**Kick-off: powered prosthetic hand, left, adult**

Firms that build powered arms for people who have lost a hand want a five-finger hand to fit to their own forearms. We plan 500 a year.

**What it must do**
- Each finger curls under power on its own. The thumb bends, and also swings round to face the fingers.
- Any powered movement runs its full travel in 1.5 s or less, unloaded.
- It lifts 0.5 kg at each fingertip and 1 kg at the thumb's pad.
- It holds 50 N pressed square on any fingertip or the thumb's pad, 75 N on each finger near its root, and 300 N carried in a closed grip. It holds these with the current off.
- A knock on the back of an open finger does no damage.
- The wearer can stop all movement with the other hand.
- Life: one million strokes of each finger.

**Size and mass**
- At most 200 mm from wrist joint to middle fingertip, hand open.
- Palm at most 90 mm wide, without the thumb.
- At most 700 g, with everything down to the arm.

**What it fits**
- The arm ends in a 44 mm round spigot with four equally spaced radial M3 threads.
- The arm supplies 7.4 V, at most 30 W, and RS-485 commands.
- The wearer takes the hand off and puts it back with the other hand and no tools. Supply and data connect in the same move.

**Where it works**
- Daily indoor use, with dust and crumbs. No immersion.

**How we build**
- We are a precision metal workshop with a small silicone press. Hardened production dies are out at this volume.
- One fitter builds each hand at a bench, so it must go together from modules that can be tested alone.

# The design

**1. The loads a finger puts on its drive**

The index and ring fingers are the worst case. Their middle joint is 33.5 mm above the knuckle, and the pad is loaded 38 mm beyond that joint. The fingertip is coupled to the finger and turns 2.41 times as fast as the knuckle when open. A force on the pad therefore acts at the knuckle on 33 + 2.41 × 38 = 125 mm.
- Lifting 0.5 kg: 4.9 N × 125 mm = 0.61 N m.
- Holding 50 N: 6.2 N m.

The drive must lift the first and lock against the second.

**2. Six motors for eleven joints, all in the hand**

Four curls, a thumb bend and a thumb swing need six motors. The four middle joints and the thumb's tip follow by linkage.
- *Motors in the fingers* lose. A drive is 59 mm long from nut to motor tail, and the longest inner segment is 39 mm.
- *Motors in the forearm with cords* lose, because the cords would cross a wrist that must part in one move.

So the finger drives lie in the palm. They converge to about 14 mm apart at their tails. A 12 mm gearmotor leaves 2 mm between neighbours; a 16 mm one would overlap.

**3. A locking screw for each finger**

A worm wheel at the knuckle would take 6.2 N m on a 7 mm pitch radius, about 890 N on small teeth. A lead screw pulls a link on a 9.6 mm arm instead: 650 N, spread over a 9 mm bronze nut.
- The 6-32 thread has a lead angle of about 5° against a friction angle near 10°, so it holds without current.
- The motor gives 39 mNm, geared 27:1. The screw pulls about 77 N after losses; on the shortest arm, 9.2 mm, that is 0.7 N m against the 0.61 needed.
- At 1070 rpm the nut covers its 18.1 mm in 1.3 s.
- The pull goes into a thrust ball bearing. Pushes come only when homing or at rest, so a bronze ring takes them.
- The screw is hardened 420 stainless. At 650 N the root of its 0.8 mm collar bends with 6 × 650 × 0.5 / (12.6 × 0.8²) ≈ 240 MPa, where soft 303 would yield.

**4. Fingers that fold when struck**

A rigid link would pass a knock straight to the screw. The link's upper pin therefore sits at the foot of a curved slot in the inner segment, and a blow from behind lets the finger fold up to 46°.

A torsion spring at the middle joint brings it back. The open middle finger needs about 9.7 N mm there with the palm down; the spring gives 10.7. It has sixteen turns of 0.8 × 0.25 mm strip, and the long wire keeps the stress swing down over a million strokes. Only this spring opens the finger, and its spare 1 N mm isn't yet shown to beat the pivots' friction. That has to be worked out; a stronger strip would cost some lift.

Two 301 bars curl the tip. At 50 N they share up to 395 N on 2.9 mm² at their eyes, 136 MPa. Inner segments are cast 304, because the drive pin bears on narrow rails beside the slot.

**5. A thumb that bends by screw and swings by worm**

The bend uses the same thread and a 33:1 motor. It pushes 93 N on an arm of 15 mm straight and 28 mm bent, so at least 1.4 N m; 1 kg at the pad needs about 1.0 N m, straight or bent. This screw works both ways, so its collar runs between two ball bearings.

The swing covers 90°. A crank on a screw would lose 29% of its arm at each end; a worm keeps its arm and locks. The 139 mNm motor, a 20:1 worm and about a quarter efficiency give 0.7 N m. The wheel is bronze and the worm hardened 420. With 50 N square on the straight thumb's pad the wheel sees 1.4 N m, or 200 N at its teeth.

**6. One backbone down to the wrist**

A milled 7075 chassis carries the finger modules, board and shells. With 50 N at the middle fingertip its foot takes 7.5 N m. An M4 screw 10.9 mm ahead of the heel edge answers with about 690 N, 78 MPa.

A bayonet would ask the wearer to push and twist with one hand, so the hand drops straight onto a stem. A sprung blade catches 1.7 mm under the stem's head, a dowel clocks the hand, and a coaxial plug carries supply and data. One button frees it. A 44 mm bore tube with four 3.4 mm holes is to take the arm's spigot.

**7. Skin over a moving thumb**

Two cast A356 shells, 1.3 mm thick, close the palm. A silicone cover, 1.2 mm thick, runs on as a folded boot to the thumb, so there is no sliding gap at its root. The pads are silicone on hard metal tips.

**8. Leads, current and the stop**

Each motor has a six-core lead to one board behind the drives. Two slots and the chassis edges let the plugs pass. The thumb's lead crosses the swing axis to a clip, with 50 mm free for the 43 to 49 mm that the movement takes. Only 1 mm is over, so the length must be proved on the first thumb.

Six motors at their limit would draw 5.7 A, or 42 W, so the controller starts them one after another. A plunger under the back of the cover trips a latched stop that disables every motor bridge.

**Making**
- Milled 7075: chassis, drive housings, knuckle bases, fingertip backs, thumb frame, carrier, swing bracket. 
- Investment cast, from soft wax dies: shells, inner segments, thumb housings and tip. Pivot holes are finished after casting.
- Turned: screws, worm, axles, bushes, wrist rings. The wheel is turned and hobbed.
- Laser-cut: coupling bars and thrust rings.
- Coiled from 301: return springs and latch springs.
- Pressed silicone: cover, pads, plunger.
- Bought: gearmotors, seven F4-9M bearings, plug and jack, dowels, screws, lead clip.

**Assembly**
1. Build the swing drive in its bracket, fit the thumb and carrier, and screw the bracket to the wrist plate.
2. Build each finger on its drive housing; run it alone.
3. Screw fingers and board to the chassis, and the chassis to the plate.
4. Fit the latch to the collar, screw the plate down, plug in the leads.
5. Close the shells, drop in the plunger, pull on the cover.
6. Join tube, socket and jack, and latch on.

For service, peel off the cover and open the shells. A finger comes off with two screws from behind, once the board is out of the way.

**Check against the brief**
The model that follows still lacks the slower swing gearhead, the stronger finger bearings, the finger sleeves and the cap on total current asked for below. It can't be released until it has all four.
- Length: met, about 177 mm of 200. Palm width: met, about 75 mm of 90, over the ribs.
- Mass: met. The specification is 530 g; my sum of the pieces is nearer 600 g, of 700 allowed, so the first hand must be weighed.
- Travel time: met, within 1.5 s, but for the fingers' opening, which hangs on the return spring and is to be tested. Fingers 1.3 s, thumb bend 1.2 s, swing 1.1 s.
- Lifting: met for the thumb bend, on the motors' short-time rating. To be tested for the fingers, whose sleeves, asked for below, may take at most 0.06 N m. Missed for the swing at its far end with the thumb straight: 0.61 N m of load and about 0.15 of boot stretch exceed the rated 0.7. The current limit gives 0.9 for a short time. The swing motor needs a gearhead 1.2 times slower, for 0.7 × 1.2 = 0.84 N m; the swing then takes 1.3 s. Only 0.08 N m is left over, so the boot's stretch must be measured first.
- 50 N hold: missed by a little at the index and ring fingers, whose bearings see about 650 N against a static rating of 640 N; the middle finger's bearing is right at its rating. The finger drives need a thrust bearing rated clearly above 650 N; whether its seat must grow has to be worked out. The segments' rails and the arch of the thumb carrier are the next weakest, and are to be tested. So are the swing wheel's teeth, at 200 N, and the two M1.6 screws that hold the thumb's gearmotor, since its case takes the 333 N from the lead screw.
- 75 N near the root: to be tested. At the middle joint it puts at most 75 × 39 / 9.2 = 318 N on the screw.
- 300 N carried: to be tested, since the wrist blade catches on one side only.
- Holding without current: met for the screws at rest: greased, a friction of 0.1 gives atan(0.1 / cos 30°) = 6.6° against 4.8° of lead. To be tested under shaking, and for the worm, whose 5° lead leaves less margin when greased.
- Knock: folding is provided; to be tested.
- One million strokes: to be tested. No spring or nut has been cycled.
- Dust: met at the thumb's root, under the boot. Missed at the fingers, whose linkages are open and need cleaning; dust can also enter the palm round their drives. Each finger needs a thin silicone sleeve, moulded straight, from the palm's rim to its tip. Its drag has to be worked out against the return spring, which has only 1 N mm to spare, and against the 0.5 kg lift, which has 0.06 N m: the spring and the finger's own weight take (10.7 + 9.7) × 1.41 = 29 N mm of the 0.09.
- 30 W: to be tested for the staggered starts. Missed when all six motors push at a grip together, at 42 W: the controller must also hold their total to 3.4 A, or 29 W from a full battery at 8.4 V, which weakens such a grip.
- Arm fit: not shown. Bore and spigot are both 44 mm, so the buyer must give the spigot's tolerance and the place of its threads before the tube is fixed.
- Stop: met; the switch trips after 0.45 mm of the plunger's 1 mm. Supply and RS-485: met, on four poles that join as the hand drops on. One-handed release: to be tested, since the same hand presses the button and pulls.
- Tooling: met, with soft wax dies. Modules: met; each finger, and the thumb with its swing, can run before it joins the palm.

design.py (build123d, millimetres) builds the pieces and their assembly, and ends with product, the parts list, where each made piece names the folder of its shop programs. Part 1 of 3:

FILE: design.py
"""Five-finger linkage hand, left: six screw and worm drives, eleven joints, on a forearm tube."""

import functools
import math
from bisect import bisect
from itertools import accumulate

from build123d import *


PITCH = {1.6: 0.35, 2: 0.4, 2.5: 0.45, 3: 0.5, 3.5: 25.4 / 32, 4: 0.7, 8: 0.5}  # 3.5 is 6-32 UNC
SUNK_HEAD = {1.6: 3.0, 2: 3.8, 2.5: 4.7, 3: 5.5}  # ISO 7046
SINK = {1.6: 3.6, 2: 4.4, 2.5: 5.5, 3: 6.3}  # ISO 15065
WELL = {1.6: 4.2, 2: 6.2}
RUN, PRESS, SIDE_PLAY = 0.04, 0.02, 0.1  # off a running shaft, on a pressed one, beside an eye
LEAD_IN, BUSH_LEAD_IN = 0.3, 0.2

# Wrist. Heights count from the collar's underside.
TUBE_D, TUBE_LEN = 48.6, 45
TUBE_SCREW_Z, TUBE_SCREW_ANGLES = -10, (30, 120, 210, 300)
ARM_HOLE_Z, ARM_HOLE_D = -41, 3.4  # for four M3 screws into the socket on the wearer's arm
SOCKET_D, SOCKET_BORE, SOCKET_LEN, SOCKET_WEB, FLANGE = 44, 37, 16, 2, 0.9
PRY_ANGLE, PRY_W, PRY_DEPTH = 223, 3.4, 1.5  # a notch in the socket's flange
STEM_D, STEM_NECK, STEM_LAND, STEM_TOP, CATCH_PLAY = 16, 12.4, 5.9, 8.9, 0.08
COLLAR_D, COLLAR_BAND, NECK_D, NECK_Z = 49, 7.5, 44, 12.5
PLATE_PILOT, PLATE_D, PLATE_Z, PLATFORM_Z = 34, 36.4, 4.7, 15
PLUG_D, PLUG_SEAT_Z, PLUG_WELL_Z, PLUG_WELL_D, PLUG_FLANGE = 8, 9.2, 11.5, 14, (10, 0.6)  # M8 x 0.5
PLUG_RINGS, PLUG_STEP, JACK_THREAD_TOP = (5.6, 4.6, 3.6, 2.4), 2, 1.5
WRIST_SCREW, WRIST_SCREW_SUNK = (4.5, 13.8), 0.15
WRIST_DOWEL, CHASSIS_DOWELS, DOWEL_LEN, DOWEL_OUT = (0, 20.3), [(-8.6, 10), (-1.5, 9.2)], 6, 2.2
LATCH_ANGLE, CAP_X, CAP_SCREW_Y, CAP_SCREW_Z, CAP_SEAT = 170, 17.5, 13, 4.2, 18.7
CAP_RECESS_Y, CAP_RECESS_W = 9.5, 3.4  # the oval round each screw of the cap has a flat floor
LATCH_W, LATCH_Z, LATCH_T, LATCH_TAIL, LATCH_HOLE = 20.6, 2.6, 2, -9, STEM_D + 0.6
LATCH_TRAVEL = 2  # the stem comes free after 1.7, with the button still 0.6 proud of the cap
BUTTON_W, BUTTON_TOP, BUTTON_END, BUTTON_R = 6, 6.4, 26.8, 1
LATCH_SPRING_Y, LATCH_SPRING_FLOOR = 4.5, 1.8
LATCH_SPRING_LEN, LATCH_SPRING_D, LATCH_WIRE = 10.5, 2.8, 0.35  # the pair: 4 N at rest, 6.5 N to release

# Palm. Rows: z, x from, x to, palm y, back y, fullness (back, palm).
SKIN = [(NECK_Z, -22, 22, -22, 22, (2, 2)), (15, -22.5, 23, -22, 22, (2, 2)), (21, -27, 30, -21.5, 22, (2.3, 2.1)),
        (28, -31.5, 34.5, -20, 22, (2.5, 2.4)), (42, -34, 37.3, -17, 21.5, (2.9, 3.2)), (58, -34.5, 39, -14, 21.3, (3.1, 4.8)),
        (70, -34.5, 39.7, -13.5, 20.5, (3.2, 6)), (84, -34.5, 40, -13.5, 18.5, (3.5, 6)), (100, -34, 39.5, -13.5, 16.5, (3.8, 6))]
PARTING_SLOPE = 0.07
COVER_WALL, SHELL_WALL, SHELL_Z = 1.2, 1.3, NECK_Z + 0.3
COVER_EDGE = [(-45, 73), (-22, 72.5), (11, 69.5), (29, 66.5), (50, 62)]
RIM_EDGE = [(-45, 75), (-24, 74.6), (-7, 76.5), (7, 75.3), (18, 72.5), (29, 69.8), (50, 69)]
BACK_EDGE = [(-45, 90), (-30, 93), (-6, 95.5), (12, 93.5), (31, 88.5), (50, 81)]
HORN = [(-14, 68), (-6.5, 72), (-1, 83), (1.6, 91), (7, 95)]  # y, z of the rim's rising sides
LEDGE_DROP, LEDGE_GAP, LEDGE_WINDOW = 0.4, 0.3, (4, 12.4)  # inside both rims a ledge closes up to the chassis, with a window round each drive
HORN_RELIEF = (7, 2.4)  # inside the rim, for the head of the little finger's knuckle screw: its floor from the finger's middle, and half its height
RIB_STARTS = (-27, -27, -6, 1, 6, 10, 13, 15.5, 17.5, 19)
RIB_Z, RIB_PITCH, RIB_TILT, RIB_R = 65, 3.8, 7, 1.15
THUMB_NOTCH = (-1, 44)
SHELL_SCREWS, BACK_SCREW = [(-14.8, 66), (19.3, 62)], (0, 19)
BOSS_D, SIDE_BOSS_D = 4.6, 3.6
DECK_Y, DECK_STEP_Y, DECK_SCALLOP_D, EAR_Y, CHASSIS_BACK = 2.5, 6, 6.4, (-0.5, 8.5), 11.8
DECK_SCREWS = [(2.8, DECK_STEP_Y, 89), (2.5, DECK_Y, 82), (-29.7, EAR_Y[0], 81.5), (35.2, EAR_Y[0], 77.5)]
CHASSIS = [(-16, PLATFORM_Z), (8.5, PLATFORM_Z), (8.5, 25, 2.2), (19, 30), (29, 43), (32.3, 58), (34, 72, 2.2), (36.9, 74), (37, 80.5), (26, 86),
           (24, 90), (3, 93.5), (-18, 92.5), (-20, 88), (-31.5, 84.5), (-31.5, 78), (-28.7, 75, 2.2), (-28.1, 62), (-26, 42), (-16, 33, 2.2)]
FOOT_HALF, FOOT_Y, FOOT_TOP, WAIST_Z = 8.5, (7, 16.8), 23, 27
FOOT_RELIEF, WAIST_PAD_Y, WAIST_PAD_Z = (2, 9.8), 13.4, (20, 34)  # room for the swing motor, and the pad that makes up for it
TOE_X, TOE_SCREW_AT = (-14.4, -7.6), (-11, 5.9)  # the toe's screw stands 10.9 before the heel, and takes a push on the palm
TOE_SCREW, TOE_SCREW_HEAD, TOE_WELL_D, TOE_SEAT_Z = (4, 16), (7, 4, 3), 7.5, 8.9  # ISO 4762, sunk in the wrist plate over the latch
TOE_RELIEF = (5.2, 4)  # over the swing bracket's leg and its screw
LEAD_SLOTS, LEAD_SLOT_W = [(-7, 30.3, 12.4), (7.2, 29.6, 9)], 4.4  # x, z, length: the plugs pass through them
RIBBON_T, LEAD_D, SUPPLY_T = 0.8, 2.1, 1.4  # flat 6 x AWG 28, the thumb's round 6 x AWG 28, flat 4 x AWG 20
CLIP_AT, CLIP_TURN, CLIP_REACH, CLIP_T = (-11.4, -12.4), -10, 4, 0.8
BOARD_AT, BOARD_SIZE, BOARD_T = (1, 12.6, 57.5), (46, 43), 1
BOARD_HOLES = [(20.3, -8.5), (-20.3, -8.5), (16, 18.5), (-19.5, 18.5)]
PLUGS = {"index": (17.4, -18.3), "wrist": (5.2, -16.8), "ring": (-7, -18.3), "little": (-17.4, -18.3), "thumb": (12.9, -5.8), "middle": (2.9, -5.8), "swing": (-12.9, -5.8)}
STOP_BUTTON, STOP_BUTTON_TOP = (-17.5, 11), 1.6  # an Omron B3U on the board
# The stop plunger, of Shore 80 A silicone, from its tip, which stands 0.3 off the switch on its solder. That trips 0.15 further on;
# the stem then gives at 8 N/mm until the head lands on its guide and takes the rest of a blow.
PLUNGER_D, PLUNGER_LEN, PLUNGER_HEAD, PLUNGER_GAP, PLUNGER_TRAVEL = 3, 5, (8, 1.2), 0.35, 1
PLUNGER_PLAY = 0.3  # room for the squeezed stem to bulge
PLUNGER_GUIDE_D, PLUNGER_GUIDE_Z = 6, (0.8, PLUNGER_LEN - PLUNGER_TRAVEL)  # a boss of the back shell
BLISTER_D, BLISTER_FOOT, BLISTER_WALL = (8.2, 14), 2, 1  # the hollow cone in the cover over the head

# Fingers. Knuckle, fan angle, length to the middle joint. Side outlines are (toward the palm, up) from the knuckle.
FINGERS = {"index": ((-24.5, 4, 90), -2.5, 33.5), "middle": ((-6, 6.5, 92), 1, 39),
           "ring": ((12.5, 5, 89.5), 5, 33.5), "little": ((31, 2.5, 85.5), 7.5, 30)}
KNUCKLE_RANGE = 85
MIDDLE_F = 5
DRIVE_PIN, NUT_PIN = (10.5, 8.3), (9.2, -4.3)
BAR_ROOT, BAR_LUG = (-3.5, 7.8), (7.1, 3)  # the lug from the middle joint
OVERLOAD_SLOT, SLOT_W = [DRIVE_PIN, (9.6, 12.5), (6.5, 16)], 1.6
KNUCKLE_D, AXLE_D, PIN_D, DRIVE_PIN_D, DRIVE_PIN_LEN = 3, 2.5, 2, 1.5, 14
SKIRT_FULLNESS = (2.6, 4.5)  # back and palm side of an inner segment; the full corners are the rails that hold the drive pin in its slot
HOUSING_HALF, CHANNEL_HALF, KNUCKLE_EAR, MIDDLE_EAR = 3.5, 3.6, 5.1, 4.8
WINDOW_TOP, MOUTH_DEPTH, SHOULDER, THROAT_F = 15.7, 13.5, 4, 7.6
RELIEF_F = 10.4
LUG_HALF, BAR_T, BAR_W, BAR_EYE = 1.4, 0.8, 2, 2.15
BUSH_SEAT = {KNUCKLE_D: 4, AXLE_D: 3.5}  # the axles run in pressed bronze bushes
EYE_R, KNUCKLE_BOSS_R, BOSS_GROOVE = 2.5, 2.8, (2, -3)  # round the bushes; half width and floor of the housing's groove for the boss
BASE_EYES = [((HOUSING_HALF, 0, 0), BUSH_SEAT[KNUCKLE_D]), ((LUG_HALF, -BAR_ROOT[0], BAR_ROOT[1]), BUSH_SEAT[AXLE_D])]
CORE_EYES = [(HOUSING_HALF, 0, 0), (LUG_HALF, -BAR_LUG[0], BAR_LUG[1])]
LINK_HALF, LINK_R, LINK_HEAD, FIN_HALF, FORK_HALF, FORK_DEPTH = 2.5, 2, 1.5, 1.2, 1.25, 3.8
SPRING_PIN, SPRING_PIN_D = (-1.9, -5.4), 1
SLEEVE_D, SLEEVE_BORE, SLEEVE_LEN = 4.8, 3.6, 4.7  # inside a finger's coil
SPRING_WIRE, SPRING_WIDTH, SPRING_R, SPRING_ROOM = 0.8, 0.25, {"finger": 2.95, "thumb": 2.7}, (2.5, 3.75)  # flat stainless wire, wound on edge
SPRING_TURNS, SPRING_PITCH, SPRING_PRELOAD = 16, 0.28, {"finger": 90, "thumb": 125}  # degrees wound up with the fingers open and the thumb bent
# Fingertips: a polished metal back and a soft pad. Rows from the middle joint, along the tip: distance, half width, back, palm side.
TIPS = {"long": [(-1, 6.6, -4.6, 9.2), (11, 6.1, -4.6, 7.4), (23, 5.7, -5.4, 5), (38, 5.3, -1.7, 6.7), (50.5, 4.9, 0.2, 7.4)],
        "short": [(-1, 6.5, -4.6, 9.2), (11, 5.9, -4.7, 7), (22, 5.4, -3, 5.5), (35, 4.6, -0.7, 6.4)]}
TIP_MOUTH, TIP_LIP, TIP_DOME, TIP_LEAN = [(-7, 1.3), (13, 7.8)], 0.9, 5.5, 20
# The seam between back and pad. It curls over the end, where the metal forms the edge of a nail.
SEAMS = {"long": [(-0.4, -4), (1.9, 2.5), (4.9, 10), (6.8, 20), (12, 27.5), (16.3, 34.5), (19.4, 39.8), (23, 44.8), (26, 48)],
         "short": [(-0.4, -4), (1.9, 2.5), (4.7, 10), (9.3, 20), (13.2, 26), (17, 31), (20, 34.3)]}
KEELS = {"long": [(1, 7), (4.5, 20), (11, 30), (13.4, 30), (10.6, 21), (8.6, 7)], "short": [(1, 7), (4, 15), (8, 22), (10.2, 22), (9.7, 16), (8.6, 7)]}  # inside the pad
KEY_SLOT, KEY_W, KEY_DEPTH = [(7, 10.6), (7.5, 13)], 2.2, 0.5  # through the keel, for a key on each side of the pad's groove

# Screw drive, in the finger's coordinates.
SCREW_F, SCREW_D, SCREW_TOP = 4, 3.5, {"finger": -2.7, "thumb": -8.6}
GUIDE_D, NUT_SPAN, CHIN_SPAN = 5, (-11.7, -2.7), (-9.8, -6.5)
NUT_D = GUIDE_D - 2 * RUN  # still runs free when the housing is clamped on its tongue
HOUSING_F, HOUSING_TOP, BLOCK_TOP, BLOCK_R, FIN_RELIEF = (-3.3, 7), -2.4, -28.2, 5.3, 1.2
THRUST, THRUST_WASHER, BEARING_TOP, SCREW_COLLAR = (4, 9, 4), 1.3, -30.2, (6, 0.8)  # thrust ball bearing F4-9M
THRUST_RING = (3.4, 8.8, 0.5)  # plain bronze bearing under the collar: 5 MPa when homing, 7 with 20 N on the back of a fingertip
TONGUE_SCREWS, TONGUE_SEAT, TONGUE_F, TONGUE_END = [(-1, -6.1), (-1, -10.5)], 3.3, 1, -12.5
TONGUE_HALF, TONGUE_BAND = FORK_HALF - RUN / 2, 0.01  # each flank of tongue and slit is held so close, and the clamp shuts before it pinches the nut
SEAT_SCREWS, SEAT_GRIP = (-17, -25), 1.8

# Gearmotors, from their front face, which lies so far behind the shoulder for the thrust bearing.
MOTOR_D, MOTOR_LEN, SEAT_DEPTH = 12, {"finger": 26.5, "thumb": 26.5, "swing": 30.5}, {"finger": 5.4, "thumb": 8.85, "swing": 6.55}
ENCODER_D, ENCODER_LEN, HEX, HEX_DEPTH, TAIL_GAP = 9, 2.5, 2, 2.6, 0.6
SHAFT_SHOULDER, SHAFT_END = 0.26, 2.7  # a screw that is pushed onto its bearing stays 0.24 off the shoulder
PRONG_R, PRONG_GAP, PRONG_LEN, MOTOR_SCREW_Z, MOTOR_THREAD = 7.3, 3.3, 4.5, -1.6, 3.6
MOTOR_FACE = BEARING_TOP - SEAT_DEPTH["finger"]

# Thumb, from its root pivot: (toward the pad, up); y points to the palm.
THUMB_AT, THUMB_YAW, THUMB_LEAN = (-41.6, -38, 28.8), 4, 10
BEND_RANGE, SWING_RANGE = (-36, 0), (-15, 75)
LEVER_PIN, LEVER_SCREW, TIP_PIVOT, SPRING_SCREW = (3.5, 62.6), (13.5, 66.2), (16.4, 57), (13.8, 52)
CASE_SCREWS = {-1: (8.5, 32.7), 1: (8.5, 28)}
BAR_ANCHOR, THUMB_BAR_KNEES, THUMB_BAR_W, THUMB_BAR_T = (22, 7), [(3.8, 53), (13.1, 41.7), (14.4, 15.7)], 2.4, 1.5
THUMB_BAR_EYES, THUMB_BAR_RIM = [(LEVER_PIN, BUSH_SEAT[KNUCKLE_D]), (BAR_ANCHOR, BUSH_SEAT[AXLE_D])], 0.7
THUMB_LINK_LEN, THUMB_LINK_R, THUMB_STROKE, THUMB_SHORT = 17.2, 2.3, 13.8, 4.4  # its nut stands so much lower than a finger's
FRAME_TOP, STOP_PIN, STOP_PIN_D = 45.7, (10.9, 48.05), 1.5  # 0.3 over the nut of the bent thumb
FRAME_HALF, ROOT_HALF, CLEVIS_HALF, LEVER_HALF, LEVER_R, LEVER_FORK, CHEEK_HALF = 4, 5.3, 2.9, 4.2, 3, 5.5, 5.7
FRAME_EYES = [(0, ROOT_HALF, 0), (TIP_PIVOT[0], FRAME_HALF, TIP_PIVOT[1])]
LEVER_NOSE, LEVER_NOSE_T, LEVER_BED, CAST_PLAY = 5, 3.8, 0.15, 0.2
LEVER_SPAN, LEVER_RISE = math.dist(LEVER_PIN, LEVER_SCREW), math.degrees(math.atan2(LEVER_SCREW[1] - LEVER_PIN[1], LEVER_SCREW[0] - LEVER_PIN[0]))
LEVER_DOWEL = (LEVER_SPAN + LEVER_NOSE, 0, LEVER_R - LEVER_NOSE_T / 2)  # half in the lever's nose, half in the tip: it carries the torque about their screw
CASE_RIBS, CASE_RIB_W, CASE_LUG = (23, 42), 2.5, 1.5
BEAD_HEIGHT, BEAD_W = 0.7, 1.4  # the cuff's lip hooks over this bead
CASE_Y = (-7.8, 9.3)  # the lever and its screws sink into the full corners of the mouth as the thumb straightens
CASE = [(22, -2.1, 17.4, *CASE_Y, (5, 3)), (34, -1.9, 17.3, *CASE_Y, (5, 2.7)), (45, -2, 17.8, *CASE_Y, (5, 3)), (56, -2.3, 18.8, *CASE_Y, (5, 6))]
CASE_WALL, CASE_SEAT, CASE_EDGE = 1.2, ROOT_HALF, [(-5, 54), (21, 47.6)]
THUMB_TIP_AT, THUMB_TIP_RISE = (10, 0, 62), 22
THUMB_TIP = [(-3, -7, 7, -10, 9, 3.2, 0), (6, -7.4, 7.4, -10.2, 9.4, 3, 0), (14, -7.5, 7.5, -9.6, 7.6, 2.6, -0.5),
             (21, -7.1, 7.1, -7.9, 5.9, 2.3, -0.6), (33, -6, 6, -5.3, 4.3, 2.2)]
HEEL = [(7.2, 72), (11.3, 60.5), (14.5, 56.5), (19, 55.6)]
PAD_EDGE = [(21.2, 50), (20.6, 65.4, 3), (28, 69.3), (45, 78.4)]
SCREW_RECESS = [(6, 67.4), (16.2, 71, 2.2), (18.4, 64.6, 2.2), (9, 59.8)]
HEAD_SEAT_D, HEAD_SEAT_DEPTH, CASE_BLEND = 4.5, 0.3, 0.6  # round the lever's screws; along the housings' upper edge
KEEL, KEEL_HALF = [(20, 59.5), (24, 60.5, 2), (35.5, 68.5, 2), (36, 74.5), (20, 68)], 2
FORK_T, FORK_BEND, CARRIER_HALF, HUB_R, HUB_TOP, HUB_Z = 2.2, (8.5, 12), 3.5, 4.6, 7.5, (29, 36)
TILT_RELIEF_X, TILT_RELIEF_Z = 6, 1.5  # a step in the top of the fork, into which the motor leans as the thumb straightens
LEAD_ARCH, ARCH_TOP = (9, 15.5), 5.5  # the carrier's inner cheek steps over the motor's lead
EAR_SPAN = (LEVER_HALF + THUMB_BAR_T + 2 * SIDE_PLAY, 9.4)

# Thumb swing, from its axis, with x along the worm.
SWING_AT, SWING_HEADING = (-13, -22), 28
MODULE, TEETH, WORM_D, WORM_TIP, WORM_HALF, WORM_Z, BACKLASH = 0.7, 20, 8, 8.9, 4.4, 21.2, 0.12
WORM_Y = (MODULE * TEETH + WORM_D) / 2
PRESSURE_ANGLE, LEAD_ANGLE = 20, math.degrees(math.atan(MODULE / WORM_D))
WHEEL_PITCH_D, WHEEL_D, WHEEL_ROOT_D = (MODULE * (TEETH + k) for k in (0, 2, -2.5))  # ISO 53 basic rack
WHEEL_Z, WHEEL_BARE, BASE_TOP, BRIDGE_Z = (18.3, 24.1), (146, 340), 17.2, (37.1, 39.6)
WORM_SEAT, WORM_BUSH_LEN, WALL_X, FAR_X, POST_Y, LUG_R = 5, 2.5, 7.5, 9.8, 5.2, 1.5
WORM_MOTOR_X = WORM_SEAT + SEAT_DEPTH["swing"]
SHAFT_D, SHAFT_LEN, BUSH_D, BUSH_LEN, BUSH_FLANGE = 3, 24, 4.5, 2.1, (6.5, 1)
BRACKET_SCREWS, BRACKET_DOWELS = [(9.6, 21), (15, 0.3)], [(9.5, 16.5), (22.5, 1.5)]
BRACKET_LEG = (11.7, 23.3)  # its corner next to the toe of the chassis
WHEEL_HUB_D, WHEEL_DOWEL_R, WHEEL_DOWEL_ANGLE = 11.8, 4, 200

# Places.
SIDE = Plane((0, 0, 0), x_dir=(0, -1, 0), z_dir=(-1, 0, 0))
UPRIGHT = Plane((0, 0, 0), x_dir=(0, 0, 1), z_dir=(0, 1, 0))
FINGERTIP = Plane(Rot(TIP_LEAN, 0, 0) * Location(UPRIGHT))
HAND = Pos(0, 0, TUBE_LEN)
LATCH = Rot(0, 0, LATCH_ANGLE)
KNUCKLES = {name: Pos(at) * Rot(0, fan, 0) for name, (at, fan, _) in FINGERS.items()}
THUMB = Pos(THUMB_AT) * Rot(0, 0, THUMB_YAW) * Rot(THUMB_LEAN, 0, 0)
THUMB_END = Pos(THUMB_TIP_AT) * Rot(0, -THUMB_TIP_RISE, 0)
LEVER = Pos(LEVER_PIN[0], 0, LEVER_PIN[1]) * Rot(0, -LEVER_RISE, 0)
THUMB_DRIVE = Pos(LEVER_PIN[0] + NUT_PIN[0], 0, LEVER_PIN[1] - THUMB_LINK_LEN + THUMB_SHORT - NUT_PIN[1]) * Rot(0, 0, -90)
SWING = Pos(*SWING_AT) * Rot(0, 0, SWING_HEADING)
SCREW_SEAT = Pos(0, -SCREW_F, BEARING_TOP)
WORM_PLACE = Pos(WORM_SEAT, WORM_Y, WORM_Z) * Rot(0, -90, 0)
CLIP = Pos(*CLIP_AT, BRIDGE_Z[1]) * Rot(0, 0, CLIP_TURN)
BOARD = Location(Plane(BOARD_AT, x_dir=(-1, 0, 0), z_dir=(0, 1, 0)))
PLUNGER = BOARD * Pos(*STOP_BUTTON, BOARD_T + STOP_BUTTON_TOP + PLUNGER_GAP)
CUT = Mode.SUBTRACT


# ---------------------------------------------------------------- lofted bodies

def loft_section(x, y0, y1, z0, z1, n, mid, slope, side):
    """The outline across X at x: y0 to y1 wide at height mid, z0 to z1 high. n: 2 an ellipse, 3 full, 6 nearly square; (above, below) if they differ. Both halves lean in from mid by slope, the draft."""
    y, half, edges = (y0 + y1) / 2, (y1 - y0) / 2, []
    for high, power in zip((z1 - mid, z0 - mid), n if isinstance(n, tuple) else (n, n)):
        if abs(high) < 1e-6:
            edges.append(Edge.make_line((x, y1, mid), (x, y0, mid)))
            continue
        lean = min(slope * abs(high), 0.6 * half)
        turns = [k * math.pi / 400 for k in range(401)]
        rise = [abs(math.sin(t)) ** (2 / power) if 0 < k < 400 else 0 for k, t in enumerate(turns)]
        fine = [Vector(x, y + (half - lean * r) * math.copysign(abs(math.cos(t)) ** (2 / power), math.cos(t)), mid + high * r) for t, r in zip(turns, rise)]
        run = [0, *accumulate((b - a).length for a, b in zip(fine, fine[1:]))]
        spots = [(bisect(run, s := run[-1] * k / 12) - 1, s) for k in range(1, 12)]
        points = [fine[0], *(fine[i] + (fine[i + 1] - fine[i]) * ((s - run[i]) / (run[i + 1] - run[i])) for i, s in spots), fine[-1]]
        ways = [Vector(0, -lean, way * high).normalized() * (run[-1] / 12) for way in (1, -1)]
        edges.append(Edge.make_spline(points, ways, parameters=list(range(13)), scale=False))
    return Wire([edges[side < 0], Edge.make_line((x, y0, mid), (x, y1, mid))] if side else edges)


def rounded(s, depth, how):
    """Rows that close the end s over depth: a "dome", a barrel about "y" or "z" (which narrows at its tip, for draft), or "flat" with an edge of that radius."""
    x, y0, y1, z0, z1, n, mid = s
    y, out = (y0 + y1) / 2, []
    for f in (0.12, 0.2, 0.3, 0.4, 0.5, 0.6, 0.7, 0.8, 0.87, 0.93, 0.97, 0.99, 1):
        fy, fz = {"dome": (f, f), "y": (1, f), "z": (f, 1 - (1 - f) ** 4 * 1.3), "flat": (1, 1)}[how]
        edge = abs(depth) * (1 - f) * (how == "flat")
        out.append((x + depth * (1 - math.sqrt(1 - f * f)), y + (y0 - y) * fy + edge, y + (y1 - y) * fy - edge, mid + (z0 - mid) * fz + edge, mid + (z1 - mid) * fz - edge, n, mid))
    return out


def even(rows):
    """Rows at even steps, on curves that pass through the given ones and never overshoot them: a loft through uneven sections bulges."""
    flat = [(*r[:5], *(r[5] if isinstance(r[5], tuple) else (r[5], r[5])), r[6]) for r in rows]
    steps = [math.hypot(b[0] - a[0], max(abs(v - u) for u, v in zip(a[1:5], b[1:5]))) for a, b in zip(flat, flat[1:])]
    rates = [[(v - u) / h for u, v in zip(a, b)] for a, b, h in zip(flat, flat[1:], steps)]
    slopes = [rates[0], *([2 * p * q / (p + q) if p * q > 0 else 0 for p, q in zip(a, b)] for a, b in zip(rates, rates[1:])), rates[-1]]
    out, count = [], 30
    for i in range(count):
        s, k = i * sum(steps) / (count - 1), 0
        while k < len(steps) - 1 and s > steps[k]:
            s, k = s - steps[k], k + 1
        t, h = s / steps[k], steps[k]
        r = [(1 + 2 * t) * (1 - t) ** 2 * a + t * (1 - t) ** 2 * h * p + t * t * (3 - 2 * t) * b + t * t * (t - 1) * h * q for a, b, p, q in zip(flat[k], flat[k + 1], slopes[k], slopes[k + 1])]
        out.append((*r[:5], (r[5], r[6]), r[7]))
    return out


def laid(rows, wall, start, end, past):
    rows = [(*r[:5], r[5] if len(r) > 5 else 2.5, r[6] if len(r) > 6 else (r[3] + r[4]) / 2) for r in rows]
    if wall:
        slope = lambda k, i: (rows[min(k + 1, len(rows) - 1)][i] - rows[max(k - 1, 0)][i]) / (rows[min(k + 1, len(rows) - 1)][0] - rows[max(k - 1, 0)][0])
        rows = [(r[0], *(r[i] + wall * math.hypot(1, slope(k, i)) * (1 if i % 2 else -1) for i in range(1, 5)), *r[5:]) for k, r in enumerate(rows)]
    for way, how in ((1, start), (-1, end)):
        first, rest = (rows[0], rows[1:]) if way > 0 else (rows[-1], rows[-2::-1])
        first = (first[0] + way * (wall if how else -past * bool(wall)), *first[1:])
        rows = ((rounded(first, way * max(how[0] - wall, 1), how[1]) if how else [first]) + rest)[::way]
    return even(rows)


def body(rows, wall=0.0, start=None, end=None, side=0, past=1.0, draft=0.0, at=Plane.XY):
    """A smooth solid along X through rows (x, y0, y1, z0, z1, n, mid); n and mid may be left off; mid = z0 (a flat bottom) is for solid bodies with square or dome ends only.
    start, end: (depth, "dome", "y", "z" or "flat") closes that end inside the first or last x, round or with an edge radius, and the next row lies further in than depth; None cuts it square and leaves it open.
    With wall: the room inside, which runs past an open end. side: 1 or -1 gives only what lies above or below mid; a room then reaches 1 past it, so that a half shell is the one less the other. at: where X, Y and Z lie."""
    rows = [(*r[:6], r[6] - side * bool(wall)) for r in laid(rows, wall, start, end, past)]
    near = [(rows[max(k - 1, 0)], rows[min(k + 1, len(rows) - 1)]) for k in range(len(rows))]
    steep = [min(math.hypot(1, max(abs(b[1] - a[1]), abs(b[2] - a[2])) / (b[0] - a[0])), 4) for a, b in near]
    return Solid.make_loft([at * loft_section(*r, math.tan(math.radians(draft)) * s, side) for r, s in zip(rows, steep)])


def domed(rows, depth):
    """The rows, closed by a dome that runs on from their taper. The last row gives the tip's place and the sizes at the dome's foot."""
    (a, b), out = rows[-2:], list(rows[:-1])
    for angle in (0, 14, 28, 42, 55, 66, 75, 83):
        share, rise = polar(1, angle)
        x = b[0] - depth * (1 - rise)
        y0, y1, z0, z1 = (p + (q - p) * (x - a[0]) / (b[0] - depth - a[0]) for p, q in zip(a[1:5], b[1:5]))
        out.append((x, *((p + q + way * share * (q - p)) / 2 for p, q in ((y0, y1), (z0, z1)) for way in (-1, 1)), b[5]))
    return out


# ---------------------------------------------------------------- sketches and features

def point(place, *at):
    return (place * Pos(*at)).position


def polar(r, angle, origin=(0, 0)):
    return origin[0] + r * math.cos(math.radians(angle)), origin[1] + r * math.sin(math.radians(angle))


def heading(a, b):
    return math.degrees(math.atan2(b[1] - a[1], b[0] - a[0]))


def outline(corners):
    """A polygon; a third number rounds that corner."""
    flat = [c[:2] for c in corners]
    turning = sum(a[0] * b[1] - a[1] * b[0] for a, b in zip(flat, flat[1:] + flat[:1]))
    with BuildSketch() as sketch:
        Polygon(*(flat if turning > 0 else flat[::-1]), align=None)
        for x, y, r in (c for c in corners if len(c) == 3):
            fillet(sketch.vertices().sort_by_distance((x, y, 0))[0], r)
    return sketch.sketch


def rect(x0, x1, y0, y1, r=0):
    return outline([(x, y, r) if r else (x, y) for x, y in ((x0, y0), (x1, y0), (x1, y1), (x0, y1))])


def disc(at, r):
    with BuildSketch() as sketch:
        with Locations(at):
            Circle(r)
    return sketch.sketch


def strap(a, ra, b, rb):
    """Two eyes and the tangents between them."""
    way, spread = heading(a, b), math.degrees(math.acos((ra - rb) / math.dist(a, b)))
    a1, a2, b1, b2 = (polar(r, way + s * spread, c) for c, r in ((a, ra), (b, rb)) for s in (1, -1))
    with BuildSketch() as sketch:
        with BuildLine():
            ThreePointArc(a1, polar(-ra, way, a), a2)
            Line(a2, b2)
            ThreePointArc(b2, polar(rb, way, b), b1)
            Line(b1, a1)
        make_face()
    return sketch.sketch


def above(edge, top=120):
    """All that lies over a flowing edge."""
    with BuildSketch() as sketch:
        with BuildLine():
            Spline(*edge)
            Polyline(edge[-1], (edge[-1][0], top), (edge[0][0], top), edge[0])
        make_face()
    return sketch.sketch


def along_x(sketch, x0, x1, mode=Mode.ADD):
    """Extrudes a finger's side outline across the finger."""
    extrude(SIDE.offset(-x0) * sketch, x1 - x0, dir=(1, 0, 0), mode=mode)


def along_y(sketch, y0, y1, mode=Mode.ADD):
    extrude(Plane.XZ.offset(-y0) * sketch, y1 - y0, dir=(0, 1, 0), mode=mode)


def along_z(sketch, z0, z1, mode=Mode.ADD):
    extrude(Plane.XY.offset(z0) * sketch, z1 - z0, dir=(0, 0, 1), mode=mode)


def turned(profile, mode=Mode.ADD):
    """Revolves (diameter, z) corners about Z."""
    revolve(Plane.XZ * outline([(d / 2, z) for d, z in profile]), Axis.Z, mode=mode)


def hole(at, way, d, depth, sink=0, tip=False):
    """A hole from a face, with a 90 degree countersink and the drill's point if asked."""
    mouth = Plane(at, z_dir=way)
    add(Solid.make_cylinder(d / 2, depth, mouth), mode=CUT)
    if tip:
        add(Solid.make_cone(d / 2, 0, d / 2 * math.tan(math.radians(31)), mouth.offset(depth)), mode=CUT)
    if sink:
        add(Solid.make_cone(sink / 2, d / 2, (sink - d) / 2, mouth), mode=CUT)


def eye(at, way, d):
    """The seat of a bush, right through, with a lead-in on the side where it enters."""
    hole(at, way, d, 15, sink=d + 2 * BUSH_LEAD_IN)


def tapped(at, way, d, depth):
    """A blind thread, drilled two pitches deeper."""
    hole(at, way, d - PITCH[d], depth + 2 * PITCH[d], tip=True)
    hole(at, way, d, depth)


def sunk(at, way, d, depth, well=0):
    """Clearance and seat for an ISO 7046 screw, if need be at the foot of a well that takes the countersink."""
    hole(at, way, d + 0.2, depth, sink=SINK[d])
    hole(at, -Vector(way), WELL[d] if well else SINK[d], well or 1)


def pin_profile(d, z0, z1, edge, bore=0):
    return [(bore, z0), (d - 2 * edge, z0), (d, z0 + edge), (d, z1 - edge), (d - 2 * edge, z1), (bore, z1)]


# ---------------------------------------------------------------- palm: skin, shells, cover and boot

# The thumb's boot grows out of the palm through two ovals on its skin: bearings from the wrist's axis, heights, and how far each stands off the skin.
MOUND, MOUND_FULLNESS, MOUND_BLEND = [((-186, -62), (13, 56), -0.6), ((-168, -84), (13.2, 48), 1.3)], 2.6, 0.7
# Its rings: inner side, top, outer side, bottom; fullness above and below; how widely its edge is blended.
BOOT_ROOT = [(5, -15, 34), (-11, -6, 54), (-27, 3, 34), (-11, -6, 14)], (2.2, 2), 0  # inside the palm
FOLDS = [([(-5.3, -31, 27.3), (-19, -20.4, 46.8), (-34.6, -13, 25.5), (-20.3, -23.2, 8.5)], (2.2, 2.1), 0.3),  # first crest
         ([(-12.2, -31.5, 28.6), (-18.8, -23, 44.6), (-32, -17.6, 29.2), (-24, -26.8, 14)], (2.4, 2.3), 0.5),
         ([(-15.2, -39, 29.3), (-19, -25.2, 45.4), (-36, -18, 32.6), (-28.3, -31, 11.5)], (2.2, 1.9), 0.3),  # second crest
         ([(-18.8, -39, 28.5), (-21.2, -26.5, 44), (-34.8, -23, 31), (-29.2, -33, 15.6)], (2.2, 2.2), 0.5),
         ([(-21.3, -45.7, 26), (-21.5, -28.3, 44.6), (-40.6, -24.2, 30.8), (-40.5, -39.3, 14.1)], (2, 1.65), 0.3),  # third crest, with the heel's corner
         ([(-32, -51.7, 31.6), (-21.8, -32.5, 45.6), (-40.6, -24.7, 37.3), (-47.3, -42.5, 23.5)], (2.5, 2.6), 1.6),  # elbow
         ([(-33.4, -52.3, 40), (-21.5, -36.7, 46.8), (-36, -27.8, 44.5), (-46.7, -42, 36.4)], (2.8, 2.8), 1.5)]
# Cuff and rolled lip: heights on the thumb, and how far they stand off its housing.
CUFF, LIP_Z, LIP_PROUD = [(21, 2.1), (26.2, 1.2)], (24.8, 27.8), 1.8
BOOT_WALL, CUFF_STRETCH = 1.1, 0.4
RING_ANGLES, BOOT_SECTIONS = range(90, 450, 15), 100


def parting_y(z):
    return PARTING_SLOPE * (z - NECK_Z)


@functools.cache
def palm(wall=0.0, side=0, past=1.0):
    return body([(*row, parting_y(row[0])) for row in SKIN], wall, side=side, past=past, at=UPRIGHT)


def on_palm(origin, way, wall=0.0):
    """Where a ray from inside leaves the palm."""
    hits = palm(wall).find_intersection_points(Axis(origin, way))
    return max((p for p, _ in hits), key=lambda p: p.dot(Vector(way)))


def behind_parting(gap=0.0):
    with BuildPart() as region:
        along_x(outline([(-parting_y(-20) - gap, -20), (-60, -20), (-60, 130), (-parting_y(130) - gap, 130)]), -70, 70)
    return region.part


def over_cover():
    """What the silicone leaves bare: the rim in front, and all above the knuckles behind."""
    with BuildPart() as region:
        along_y(above(COVER_EDGE), -40, 40)
        add(behind_parting(), mode=CUT)
        along_y(above(BACK_EDGE), -40, 40)
    return region.part


def over_rim():
    """The opening in which the knuckles stand."""
    with BuildPart() as region:
        along_x(outline([(30, 68), *((-y, z, 8) if 0 < k < len(HORN) - 1 else (-y, z) for k, (y, z) in enumerate(HORN)), (-HORN[-1][0], 119), (30, 119)]), -44, 49)
        along_y(above(RIM_EDGE), -40, 40, Mode.INTERSECT)
        along_y(above(BACK_EDGE), -40, 40)
    return region.part


def thumb_notch():
    with BuildPart() as region:
        along_y(outline([(-50, 0), (THUMB_NOTCH[0], 0), (*THUMB_NOTCH, 12), (-50, THUMB_NOTCH[1])]), -40, 20)
        along_z(rect(-50, 50, -40, 40), 0, SHELL_Z)
    return region.part


def shell_screw_seat(x, z, side):
    return on_palm((x, 0, z), (0, side, 0), COVER_WALL) - Vector(0, 0.25 * side, 0)


def ledge(edge, y0, y1):
    with BuildPart() as shelf:
        for drop, mode in ((LEDGE_DROP + SHELL_WALL, Mode.ADD), (LEDGE_DROP, CUT)):
            along_y(above([(x, z - drop) for x, z in edge]), y0, y1, mode)
    return shelf.part


def palm_ledge():
    half, front = LEDGE_WINDOW
    with BuildPart() as shelf:
        add(ledge(RIM_EDGE, -20, DECK_Y - LEDGE_GAP))
        for x0, x1 in ((-50, KNUCKLES["index"].position.X), (KNUCKLES["little"].position.X, 55)):
            along_z(rect(x0, x1, EAR_Y[0] - LEDGE_GAP, 20), 60, 80, CUT)
        for place in KNUCKLES.values():
            extrude(Plane(place) * rect(-half, half, -front, 10, 2), BLOCK_TOP, mode=CUT)
    return shelf.part


def palm_room():
    """The hollow of the palm shell, round its ledge and its two bosses."""
    floor, half = HORN_RELIEF
    with BuildPart() as room:
        add(palm(COVER_WALL + SHELL_WALL, past=2))
        along_y(in_cradle("little", rect(0, floor, -half, half, 0.5)), -10, 10)
        add(palm_ledge(), mode=CUT)
        for at in SHELL_SCREWS:
            along_y(disc(at, BOSS_D / 2), -30, DECK_Y, CUT)
    return room.part


def palm_outside():
    """The palm shell's outside: sunk for the cover, and flush with it along the rim."""
    with BuildPart() as outside:
        add(palm())
        along_y(above(COVER_EDGE), -40, 40, Mode.INTERSECT)
        add(palm(COVER_WALL))
    return outside.part


def palm_casting():
    with BuildPart() as shell:
        add(palm_outside())
        for hollow in (palm_room(), behind_parting(-CAST_PLAY), over_rim(), thumb_notch()):
            add(hollow, mode=CUT)
    return shell.part


def make_palm_shell():
    with BuildPart() as shell:
        add(palm_casting())
        for x, z in SHELL_SCREWS:
            sunk(shell_screw_seat(x, z, -1), (0, 1, 0), 2, 20)
    return shell.part


def back_bosses():
    """(x, face y, z) of the bosses that meet the chassis."""
    return [(x, CHASSIS_BACK if y > 0 else EAR_Y[1], z) for x, y, z in DECK_SCREWS] + [(BACK_SCREW[0], FOOT_Y[1], BACK_SCREW[1])]


def back_room():
    with BuildPart() as room:
        add(palm(COVER_WALL + SHELL_WALL, past=2))
        add(ledge(BACK_EDGE, CHASSIS_BACK + LEDGE_GAP, 30), mode=CUT)
        for x, y, z in back_bosses():
            reach = math.copysign(4, x) if y == EAR_Y[1] else 0
            along_y(strap((x, z), SIDE_BOSS_D / 2, (x + reach, z), SIDE_BOSS_D / 2) if reach else disc((x, z), BOSS_D / 2), y, 30, CUT)
    return room.part


def back_casting():
    with BuildPart() as shell:
        add(palm(COVER_WALL))
        add(back_room(), mode=CUT)
        add(behind_parting(CAST_PLAY), mode=Mode.INTERSECT)
        along_y(above(BACK_EDGE), -40, 40, CUT)
        along_z(rect(-50, 50, -40, 40), 0, SHELL_Z, CUT)
        extrude(Plane(PLUNGER).offset(PLUNGER_GUIDE_Z[0]) * disc((0, 0), PLUNGER_GUIDE_D / 2), PLUNGER_GUIDE_Z[1] - PLUNGER_GUIDE_Z[0])
    return shell.part


def make_back_shell():
    with BuildPart() as shell:
        add(back_casting())
        for x, y, z in back_bosses()[:-1]:
            hole((x, y, z), (0, 1, 0), 1.6, 12)
        sunk(shell_screw_seat(*BACK_SCREW, 1), (0, -1, 0), 2, 6)
        hole(point(PLUNGER, 0, 0, PLUNGER_GUIDE_Z[1]), (0, -1, 0), PLUNGER_D, PLUNGER_LEN, sink=PLUNGER_D + 2 * LEAD_IN)
    return shell.part


def plunger_profile():
    d, head, top = PLUNGER_D - PLUNGER_PLAY, PLUNGER_HEAD[0], PLUNGER_LEN + PLUNGER_HEAD[1]
    return [(0, 0), (d - 2 * LEAD_IN, 0), (d, LEAD_IN), (d, PLUNGER_LEN), (head, PLUNGER_LEN), (head, top), (0, top)]


def make_stop_plunger():
    with BuildPart() as plunger:
        turned(plunger_profile())
    return plunger.part


def blister(wall=0.0):
    (crown, foot), top = BLISTER_D, PLUNGER_LEN + PLUNGER_HEAD[1] + wall
    with BuildPart() as cone:
        turned([(0, BLISTER_FOOT), (foot + 2.5 * wall, BLISTER_FOOT), (crown + wall, top), (0, top)])
    return PLUNGER * cone.part


def rib(index):
    """A round bead that runs from its start across the palm and round the little finger's edge."""
    slope = math.tan(math.radians(RIB_TILT))
    level = lambda x: RIB_Z - index * RIB_PITCH - slope * x
    start, corner = RIB_STARTS[index], 21
    steps = max(round((corner - start) / 5), 1)
    spots = [on_palm((x, 0, level(x)), (0, -1, 0)) for x in (start + (corner - start) * k / steps for k in range(steps))]
    spots += [on_palm((corner, 0, level(corner)), (u, v, -slope * u)) for u, v in (polar(1, a) for a in range(-90, -5, 12))]
    path = Edge.make_spline(spots)
    nose = [(0, 0.3), (0.25, 0.62), (0.6, 0.87), (1.2, 1), (2.2, 1)]
    count = round(path.length / 3)
    stations = nose + [(3.6 + (path.length - 7.2) * k / count, 1) for k in range(count + 1)] + [(path.length - s, f) for s, f in nose[::-1]]
    rings = []
    for s, f in stations:
        way = path.tangent_at(s / path.length)
        inward = Vector(0, 0, 1).cross(way).normalized()
        rings.append(Wire.make_circle(RIB_R * f, Plane(path.position_at(s / path.length) + inward * 0.15, x_dir=inward, z_dir=way)))
    return Solid.make_loft(rings)


def squircle(angle, fullness):
    u, v = polar(1, angle)
    reach = (abs(u) ** fullness + abs(v) ** fullness) ** (-1 / fullness)
    return u * reach, v * reach


def mix(p, q, t):
    return p + (q - p) * t


def mound_ring(bearings, heights, proud):
    spots = []
    for u, v in (squircle(angle, MOUND_FULLNESS) for angle in RING_ANGLES):
        way = Vector(*polar(1, mix(*bearings, (1 + u) / 2)))
        spots.append(on_palm((0, 0, mix(*heights, (1 + v) / 2)), way) + way * proud)
    return spots

def fold_ring(quarters, fullness):
    """A warped oval through four points."""
    inner, top, outer, bottom = (Vector(p) for p in quarters)
    centre, warp = (inner + top + outer + bottom) / 4, (inner + outer - top - bottom) / 4
    return [centre + (inner - outer) * u / 2 + (top - bottom) * v / 2 + warp * (u * u - v * v) for u, v in (squircle(a, fullness[180 < a < 360]) for a in RING_ANGLES)]


def cuff_ring(z, proud):
    _, x0, x1, y0, y1, (back, front) = CASE[0]
    spots = (squircle(a, front if a > 270 else back) for a in RING_ANGLES)
    return [point(THUMB, mix(x0 - proud, x1 + proud, (1 + v) / 2), u * (y0 - proud if u > 0 else -y1 - proud), z) for u, v in spots]


@functools.cache
def boot_rings():
    """Each ring's points and its blend, from the palm to the cuff."""
    root, *folds = ((fold_ring(quarters, fullness), blend) for quarters, fullness, blend in (BOOT_ROOT, *FOLDS))
    return [root, *((mound_ring(*row), MOUND_BLEND) for row in MOUND), *folds, *((cuff_ring(*row), MOUND_BLEND) for row in CUFF)]


def inset(rings, wall):
    """The rings of the inside, mitred so that every flank keeps the wall. The two ends stay flat."""
    out = []
    for k, ring in enumerate(rings):
        ways = [b - a for a, b in zip(ring[-1:] + ring, ring[1:] + ring[:1])]
        if 0 < k < len(rings) - 1:
            normals = [((p - a).cross(way).normalized(), (b - p).cross(way).normalized()) for a, p, b, way in zip(rings[k - 1], ring, rings[k + 1], ways)]
            out.append([p + (m + n) * (wall / max(1 + m.dot(n), 0.5)) for p, (m, n) in zip(ring, normals)])
        else:
            out.append([p + ways[0].cross(ways[len(ways) // 4]).cross(way).normalized() * wall for p, way in zip(ring, ways)])
    return out


def ring_wire(spots):
    """Four splines that meet smoothly."""
    steps = len(spots) // 4
    quarters = (spots[k * steps:] + spots[:k * steps] for k in range(4))
    return Wire([Edge.make_spline(q[:steps + 1], [(q[k + 1] - q[k - 1]) / 2 for k in (0, steps)], parameters=list(range(steps + 1)), scale=False) for q in quarters])


@functools.cache
def boot(wall=0.0):
    """One skin from the palm over mound, three folds and elbow to the cuff. With wall: the room inside."""
    rings, blends = zip(*boot_rings())
    places = [0, *accumulate(sum((q - p).length for p, q in zip(a, b)) / len(a) for a, b in zip(rings, rings[1:]))]
    rings = inset(rings, wall) if wall else rings
    slopes = [[(q - p) / (end - start) for p, q in zip(a, b)] for a, b, start, end in zip(rings, rings[1:], places, places[1:])]
    sections = [rings[0]]
    for s in (places[-1] * k / BOOT_SECTIONS for k in range(1, BOOT_SECTIONS)):
        past = [s, *(blend * math.log1p(math.exp((s - at) / blend)) for at, blend in zip(places[1:-1], blends[1:])), 0]
        sections.append([sum((slope[i] * (a - b) for slope, a, b in zip(slopes, past, past[1:])), p) for i, p in enumerate(rings[0])])
    sections.append(rings[-1])
    return Solid.make_loft([ring_wire(spots) for spots in sections])


def cuff_lip():
    (_, x0, x1, y0, y1, fullness), roll = CASE[0], (0.48 * (LIP_Z[1] - LIP_Z[0]), "flat")
    return THUMB * body([(z, x0 - LIP_PROUD, x1 + LIP_PROUD, y0 - LIP_PROUD, y1 + LIP_PROUD, fullness, 0) for z in LIP_Z], start=roll, end=roll, at=UPRIGHT)


@functools.cache
def cover_outside():
    with BuildPart() as outside:
        add(palm())
        add([boot(), *(rib(k) for k in range(len(RIB_STARTS)))])
        add([cuff_lip(), blister(BLISTER_WALL)])
    return outside.part


@functools.cache
def cover_room():
    with BuildPart() as room:
        add(palm(COVER_WALL))
        add(blister())
    return room.part


@functools.cache
def thumb_case(wall=0.0, side=0):
    return body([(*row, 0) for row in CASE], wall, side=side, at=UPRIGHT)


@functools.cache
def boot_room():
    with BuildPart() as room:
        add(boot(BOOT_WALL))
        add(THUMB * thumb_case(CUFF_STRETCH))
    return room.part


def make_palm_cover():
    """One moulding with the thumb's boot."""
    with BuildPart() as cover:
        add(cover_outside())
        for hollow in (cover_room(), boot_room(), over_cover()):
            add(hollow, mode=CUT)
    return cover.part


# ---------------------------------------------------------------- fingers

def segment_skin(length):
    return body([(2, -6.9, 6.9, -13.4, 6.4, SKIRT_FULLNESS, 0), (10, -6.4, 6.4, -13.3, 4.9, SKIRT_FULLNESS, -1.5),
                 (length - 12, -5.8, 5.8, -12.7, 1.6, (2.7, 2.4), -5), (length - 2, -6.3, 6.3, -12.7, -0.2, (3.2, 2.3), -6)], at=UPRIGHT)


def mouth_depth(length):
    return min(MOUTH_DEPTH, length - WINDOW_TOP - 2.3)


def segment_outside(length):
    """The inner segment without its channel: skirt, slanted mouth, and four ears."""
    joint, top, lip = (MIDDLE_F, length), length - SHOULDER, length - mouth_depth(length)
    with BuildPart() as segment:
        add(segment_skin(length))
        along_x(outline([(-9, 3.6), (4, 4), (15, 6), (15, lip - 1), (11.4, lip, 4), (4.4, top, 2), (-9, top)]), -9, 9, Mode.INTERSECT)
        along_x(strap((0, 0), 2.9, (1.2, 5), 3.6), -KNUCKLE_EAR, KNUCKLE_EAR)
        along_x(strap(joint, 2.5, (MIDDLE_F - 0.4, top - 1.2), 2.7), -MIDDLE_EAR, MIDDLE_EAR)
    return segment.part


def segment_room(length):
    """The channel for link and bars: a window below, a round throat above, and a relief between them in which the link runs to the slot's end (46 degrees of fold)."""
    with BuildPart() as room:
        along_z(disc((0, -7.2), 4.3), WINDOW_TOP + 2, length + 6)
        along_z(rect(-9, 9, -THROAT_F, 0), 0, length + 6, CUT)
        along_y(outline([(-CHANNEL_HALF, -6), (CHANNEL_HALF, -6), (CHANNEL_HALF, WINDOW_TOP, 1.6), (-CHANNEL_HALF, WINDOW_TOP, 1.6)]), -16, 9)
        along_x(outline([(-3.1, 10), (9.4, 10), (9.4, length + 6), (1.8, length + 6), (1.8, length - 8)]), -CHANNEL_HALF, CHANNEL_HALF)
        along_x(rect(THROAT_F, RELIEF_F, WINDOW_TOP - 2, WINDOW_TOP + 2), -LINK_HALF - 0.25, LINK_HALF + 0.25)
    return room.part


def segment_holes(length):
    return [((0, 0), KNUCKLE_D), ((MIDDLE_F, length), AXLE_D), ((MIDDLE_F + SPRING_PIN[0], length + SPRING_PIN[1]), SPRING_PIN_D)]


def inner_segment(length):
    with BuildSketch() as slot:
        SlotArc(Edge.make_three_point_arc(*OVERLOAD_SLOT), SLOT_W)
    with BuildPart() as segment:
        add(segment_outside(length))
        add(segment_room(length), mode=CUT)
        along_x(slot.sketch, -9, 9, CUT)
        for at, d in segment_holes(length):
            along_x(disc(at, d / 2), -9, 9, CUT)
    return segment.part


def make_inner_segment():
    return inner_segment(FINGERS["index"][2])


def make_long_inner_segment():
    return inner_segment(FINGERS["middle"][2])


def make_short_inner_segment():
    return inner_segment(FINGERS["little"][2])


@functools.cache
def tip_skin(size):
    with BuildPart() as tip:
        add(body(domed([(s, -half, half, -front, -back, 2.15) for s, half, back, front in TIPS[size]], TIP_DOME), at=FINGERTIP))
        along_x(outline([*TIP_MOUTH, (TIP_MOUTH[1][0], -9), (TIP_MOUTH[0][0], -9)]), -9, 9, CUT)
        fillet(tip.faces().filter_by(GeomType.PLANE).sort_by(SortBy.AREA)[-1].edges(), TIP_LIP)
    return tip.part


def behind_seam(size):
    seam = SEAMS[size]
    with BuildSketch() as side:
        with BuildLine():
            Spline(*seam)
            Polyline(seam[-1], (seam[-1][0], 70), (-30, 70), (-30, -20), (seam[0][0], -20), seam[0])
        make_face()
    with BuildPart() as region:
        along_x(side.sketch, -15, 15)
    return region.part


def outer_core(size):
    """The fingertip's hard back and nail, with the keel that carries the pad, two ears and the lug for the bars."""
    with BuildPart() as core:
        add(tip_skin(size))
        add(behind_seam(size), mode=Mode.INTERSECT)
        along_x(strap((0, 0), EYE_R, (2.3, 6.4), 2.6), -HOUSING_HALF, HOUSING_HALF)
        along_x(outline([(1, SPRING_ROOM[1]), *KEELS[size], (9.2, 4.3), (BAR_LUG[0], SPRING_ROOM[1])]), -LUG_HALF, LUG_HALF)
        along_x(rect(-6, 4.5, -4, SPRING_ROOM[1]), -SPRING_ROOM[0], SPRING_ROOM[0], CUT)
        along_x(disc(BAR_LUG, EYE_R), -LUG_HALF, LUG_HALF)
        along_x(strap(KEY_SLOT[0], KEY_W / 2, KEY_SLOT[1], KEY_W / 2), -9, 9, CUT)
        for at in CORE_EYES:
            eye(at, (-1, 0, 0), BUSH_SEAT[AXLE_D])
    return core.part


def make_outer_core():
    return outer_core("long")


def make_short_outer_core():
    return outer_core("short")


def tip_room(size):
    """All that the pad leaves free: the back, a groove for the keel with a key on each side, and the wide mouth over the joint."""
    mouth = Plane((0, -4.7, 9.1), x_dir=(1, 0, 0), z_dir=(0, *polar(1, 90 + TIP_LEAN)))
    with BuildPart() as room:
        along_x(outline(KEELS[size]), -LUG_HALF, LUG_HALF)
        for side in (-1, 1):
            along_x(strap(KEY_SLOT[0], KEY_W / 2 - 0.1, KEY_SLOT[1], KEY_W / 2 - 0.1), side * (LUG_HALF - KEY_DEPTH), side * 9, CUT)
        extrude(mouth * rect(-4.3, 4.3, -5.2, 4.6, 2.6), -14)
        add(behind_seam(size))
    return room.part


def soft_tip(size):
    with BuildPart() as pad:
        add(tip_skin(size))
        add(tip_room(size), mode=CUT)
    return pad.part


def make_soft_tip():
    return soft_tip("long")


def make_short_soft_tip():
    return soft_tip("short")


def bar_end(length):
    return MIDDLE_F + BAR_LUG[0], length + BAR_LUG[1]


def bar_span(length):
    return math.dist(BAR_ROOT, bar_end(length))


def coupling_bar(length):
    span = bar_span(length)
    with BuildPart() as bar:
        along_z(rect(0, span, -BAR_W / 2, BAR_W / 2), 0, BAR_T)
        for x in (0, span):
            along_z(disc((x, 0), BAR_EYE), 0, BAR_T)
            hole((x, 0, 0), (0, 0, 1), AXLE_D, BAR_T)
    return bar.part


def make_coupling_bar():
    return coupling_bar(FINGERS["index"][2])


def make_long_coupling_bar():
    return coupling_bar(FINGERS["middle"][2])


def make_short_coupling_bar():
    return coupling_bar(FINGERS["little"][2])


def drive_link(side, span, bore):
    with BuildPart() as link:
        along_x(side, -LINK_HALF, LINK_HALF)
        along_y(rect(-FORK_HALF, FORK_HALF, -4, FORK_DEPTH), -4, 4, CUT)
        along_x(disc((0, 0), (PIN_D - PRESS) / 2), -4, 4, CUT)
        along_x(disc((0, span), bore / 2), -4, 4, CUT)
    return link.part


def make_drive_link():
    span = math.dist(NUT_PIN, DRIVE_PIN)
    with BuildSketch() as side:
        add([disc((0, 0), LINK_R), outline([(-LINK_R, 0), (LINK_R, 0), (LINK_R, span + LINK_HEAD, 1), (-LINK_R, span + LINK_HEAD, LINK_HEAD)])])
    return drive_link(side.sketch, span, DRIVE_PIN_D - PRESS)


def make_thumb_link():
    with BuildSketch() as side:
        add([disc((0, 0), LINK_R), disc((0, THUMB_LINK_LEN), THUMB_LINK_R), outline([(-LINK_R, 0), (LINK_R, 0), (LINK_R, THUMB_LINK_LEN), (-1, THUMB_LINK_LEN)])])
    return drive_link(side.sketch, THUMB_LINK_LEN, KNUCKLE_D)


# Axles, tapped through for a screw in each end: diameter, length, thread, land. The land at the last end to enter is pressed into its eye, so that the axle can't spin.
AXLES = {"knuckle": (KNUCKLE_D, 2 * (KNUCKLE_EAR + SIDE_PLAY), 2, 1.5), "middle": (AXLE_D, 2 * (MIDDLE_EAR + SIDE_PLAY), 1.6, 1.2),
         "bar": (AXLE_D, 2 * (LUG_HALF + BAR_T) + 3 * SIDE_PLAY, 1.6, BAR_T), "lever": (KNUCKLE_D, 2 * LEVER_HALF + THUMB_BAR_T + 3 * SIDE_PLAY, 2, 1.5),
         "tip": (KNUCKLE_D, 2 * CHEEK_HALF, 2, 1.2), "root": (KNUCKLE_D, 2 * (ROOT_HALF + SIDE_PLAY + FORK_T), 2, 2),
         "anchor": (AXLE_D, EAR_SPAN[1] - LEVER_HALF, 1.6, 3.3), "cheek": (KNUCKLE_D, 2 * (CHEEK_HALF - HEAD_SEAT_DEPTH), 2, 0.9)}


def axle_profile(kind):
    d, length, thread, land = AXLES[kind]
    end = length / 2
    return [(thread, -end), (d - RUN - LEAD_IN, -end), (d - RUN, LEAD_IN - end), (d - RUN, end - land - 0.1), (d + PRESS, end - land), (d + PRESS, end), (thread, end)]


def make_axle(kind):
    with BuildPart() as axle:
        turned(axle_profile(kind))
    return axle.part


# Bushes: bore and half length. Those of the middle joint and the thumb's tip run through both ears and the spring between them
PIVOT_BUSHES = {"knuckle": (KNUCKLE_D, HOUSING_HALF), "middle": (AXLE_D, HOUSING_HALF), "bar": (AXLE_D, LUG_HALF), "root": (KNUCKLE_D, ROOT_HALF),
                "tip": (KNUCKLE_D, FRAME_HALF), "lever": (KNUCKLE_D, THUMB_BAR_T / 2), "anchor": (AXLE_D, THUMB_BAR_T / 2)}


def pivot_bush_profile(kind):
    """The end that leads into the seat is the one that the axle enters."""
    bore, end = PIVOT_BUSHES[kind]
    d = BUSH_SEAT[bore] + PRESS
    return [(d - 0.2, end), (d, end - LEAD_IN), (d, -end), (bore, -end), (bore, end - BUSH_LEAD_IN), (bore + 2 * BUSH_LEAD_IN, end)]


def make_pivot_bush(kind):
    with BuildPart() as bush:
        turned(pivot_bush_profile(kind))
    return bush.part


def spring_leg(kind, pin, r, hand):
    """Heading and length of a leg that leaves the coil and lies against a round pin."""
    reach, offset = math.hypot(*pin), SPRING_R[kind] + r + SPRING_WIRE / 2
    return heading((0, 0), pin) + hand * math.degrees(math.asin(offset / reach)), math.sqrt(reach ** 2 - offset ** 2) + 1


def from_tip_pivot(at):
    return at[0] - TIP_PIVOT[0], at[1] - TIP_PIVOT[1]


SPRING_LEGS = {"finger": (spring_leg("finger", SPRING_PIN, SPRING_PIN_D / 2, 1), (6, 3.9)),
               "thumb": (spring_leg("thumb", from_tip_pivot(SPRING_SCREW), 0.8, 1), spring_leg("thumb", from_tip_pivot(LEVER_SCREW), LEVER_R, -1))}


def spring_path(kind):
    """Tip and root of the fixed leg, root and tip of the moving leg, and the degrees wound between them."""
    (way0, leg0), (way1, leg1) = SPRING_LEGS[kind]
    wound = 360 * SPRING_TURNS + (way0 - way1 - 180) % 360
    half = SPRING_PITCH * wound / 720
    root0, root1 = polar(SPRING_R[kind], way0 - 90), polar(SPRING_R[kind], way1 + 90)
    return Vector(*polar(leg0, way0, root0), half), Vector(*root0, half), Vector(*root1, -half), Vector(*polar(leg1, way1, root1), -half), wound
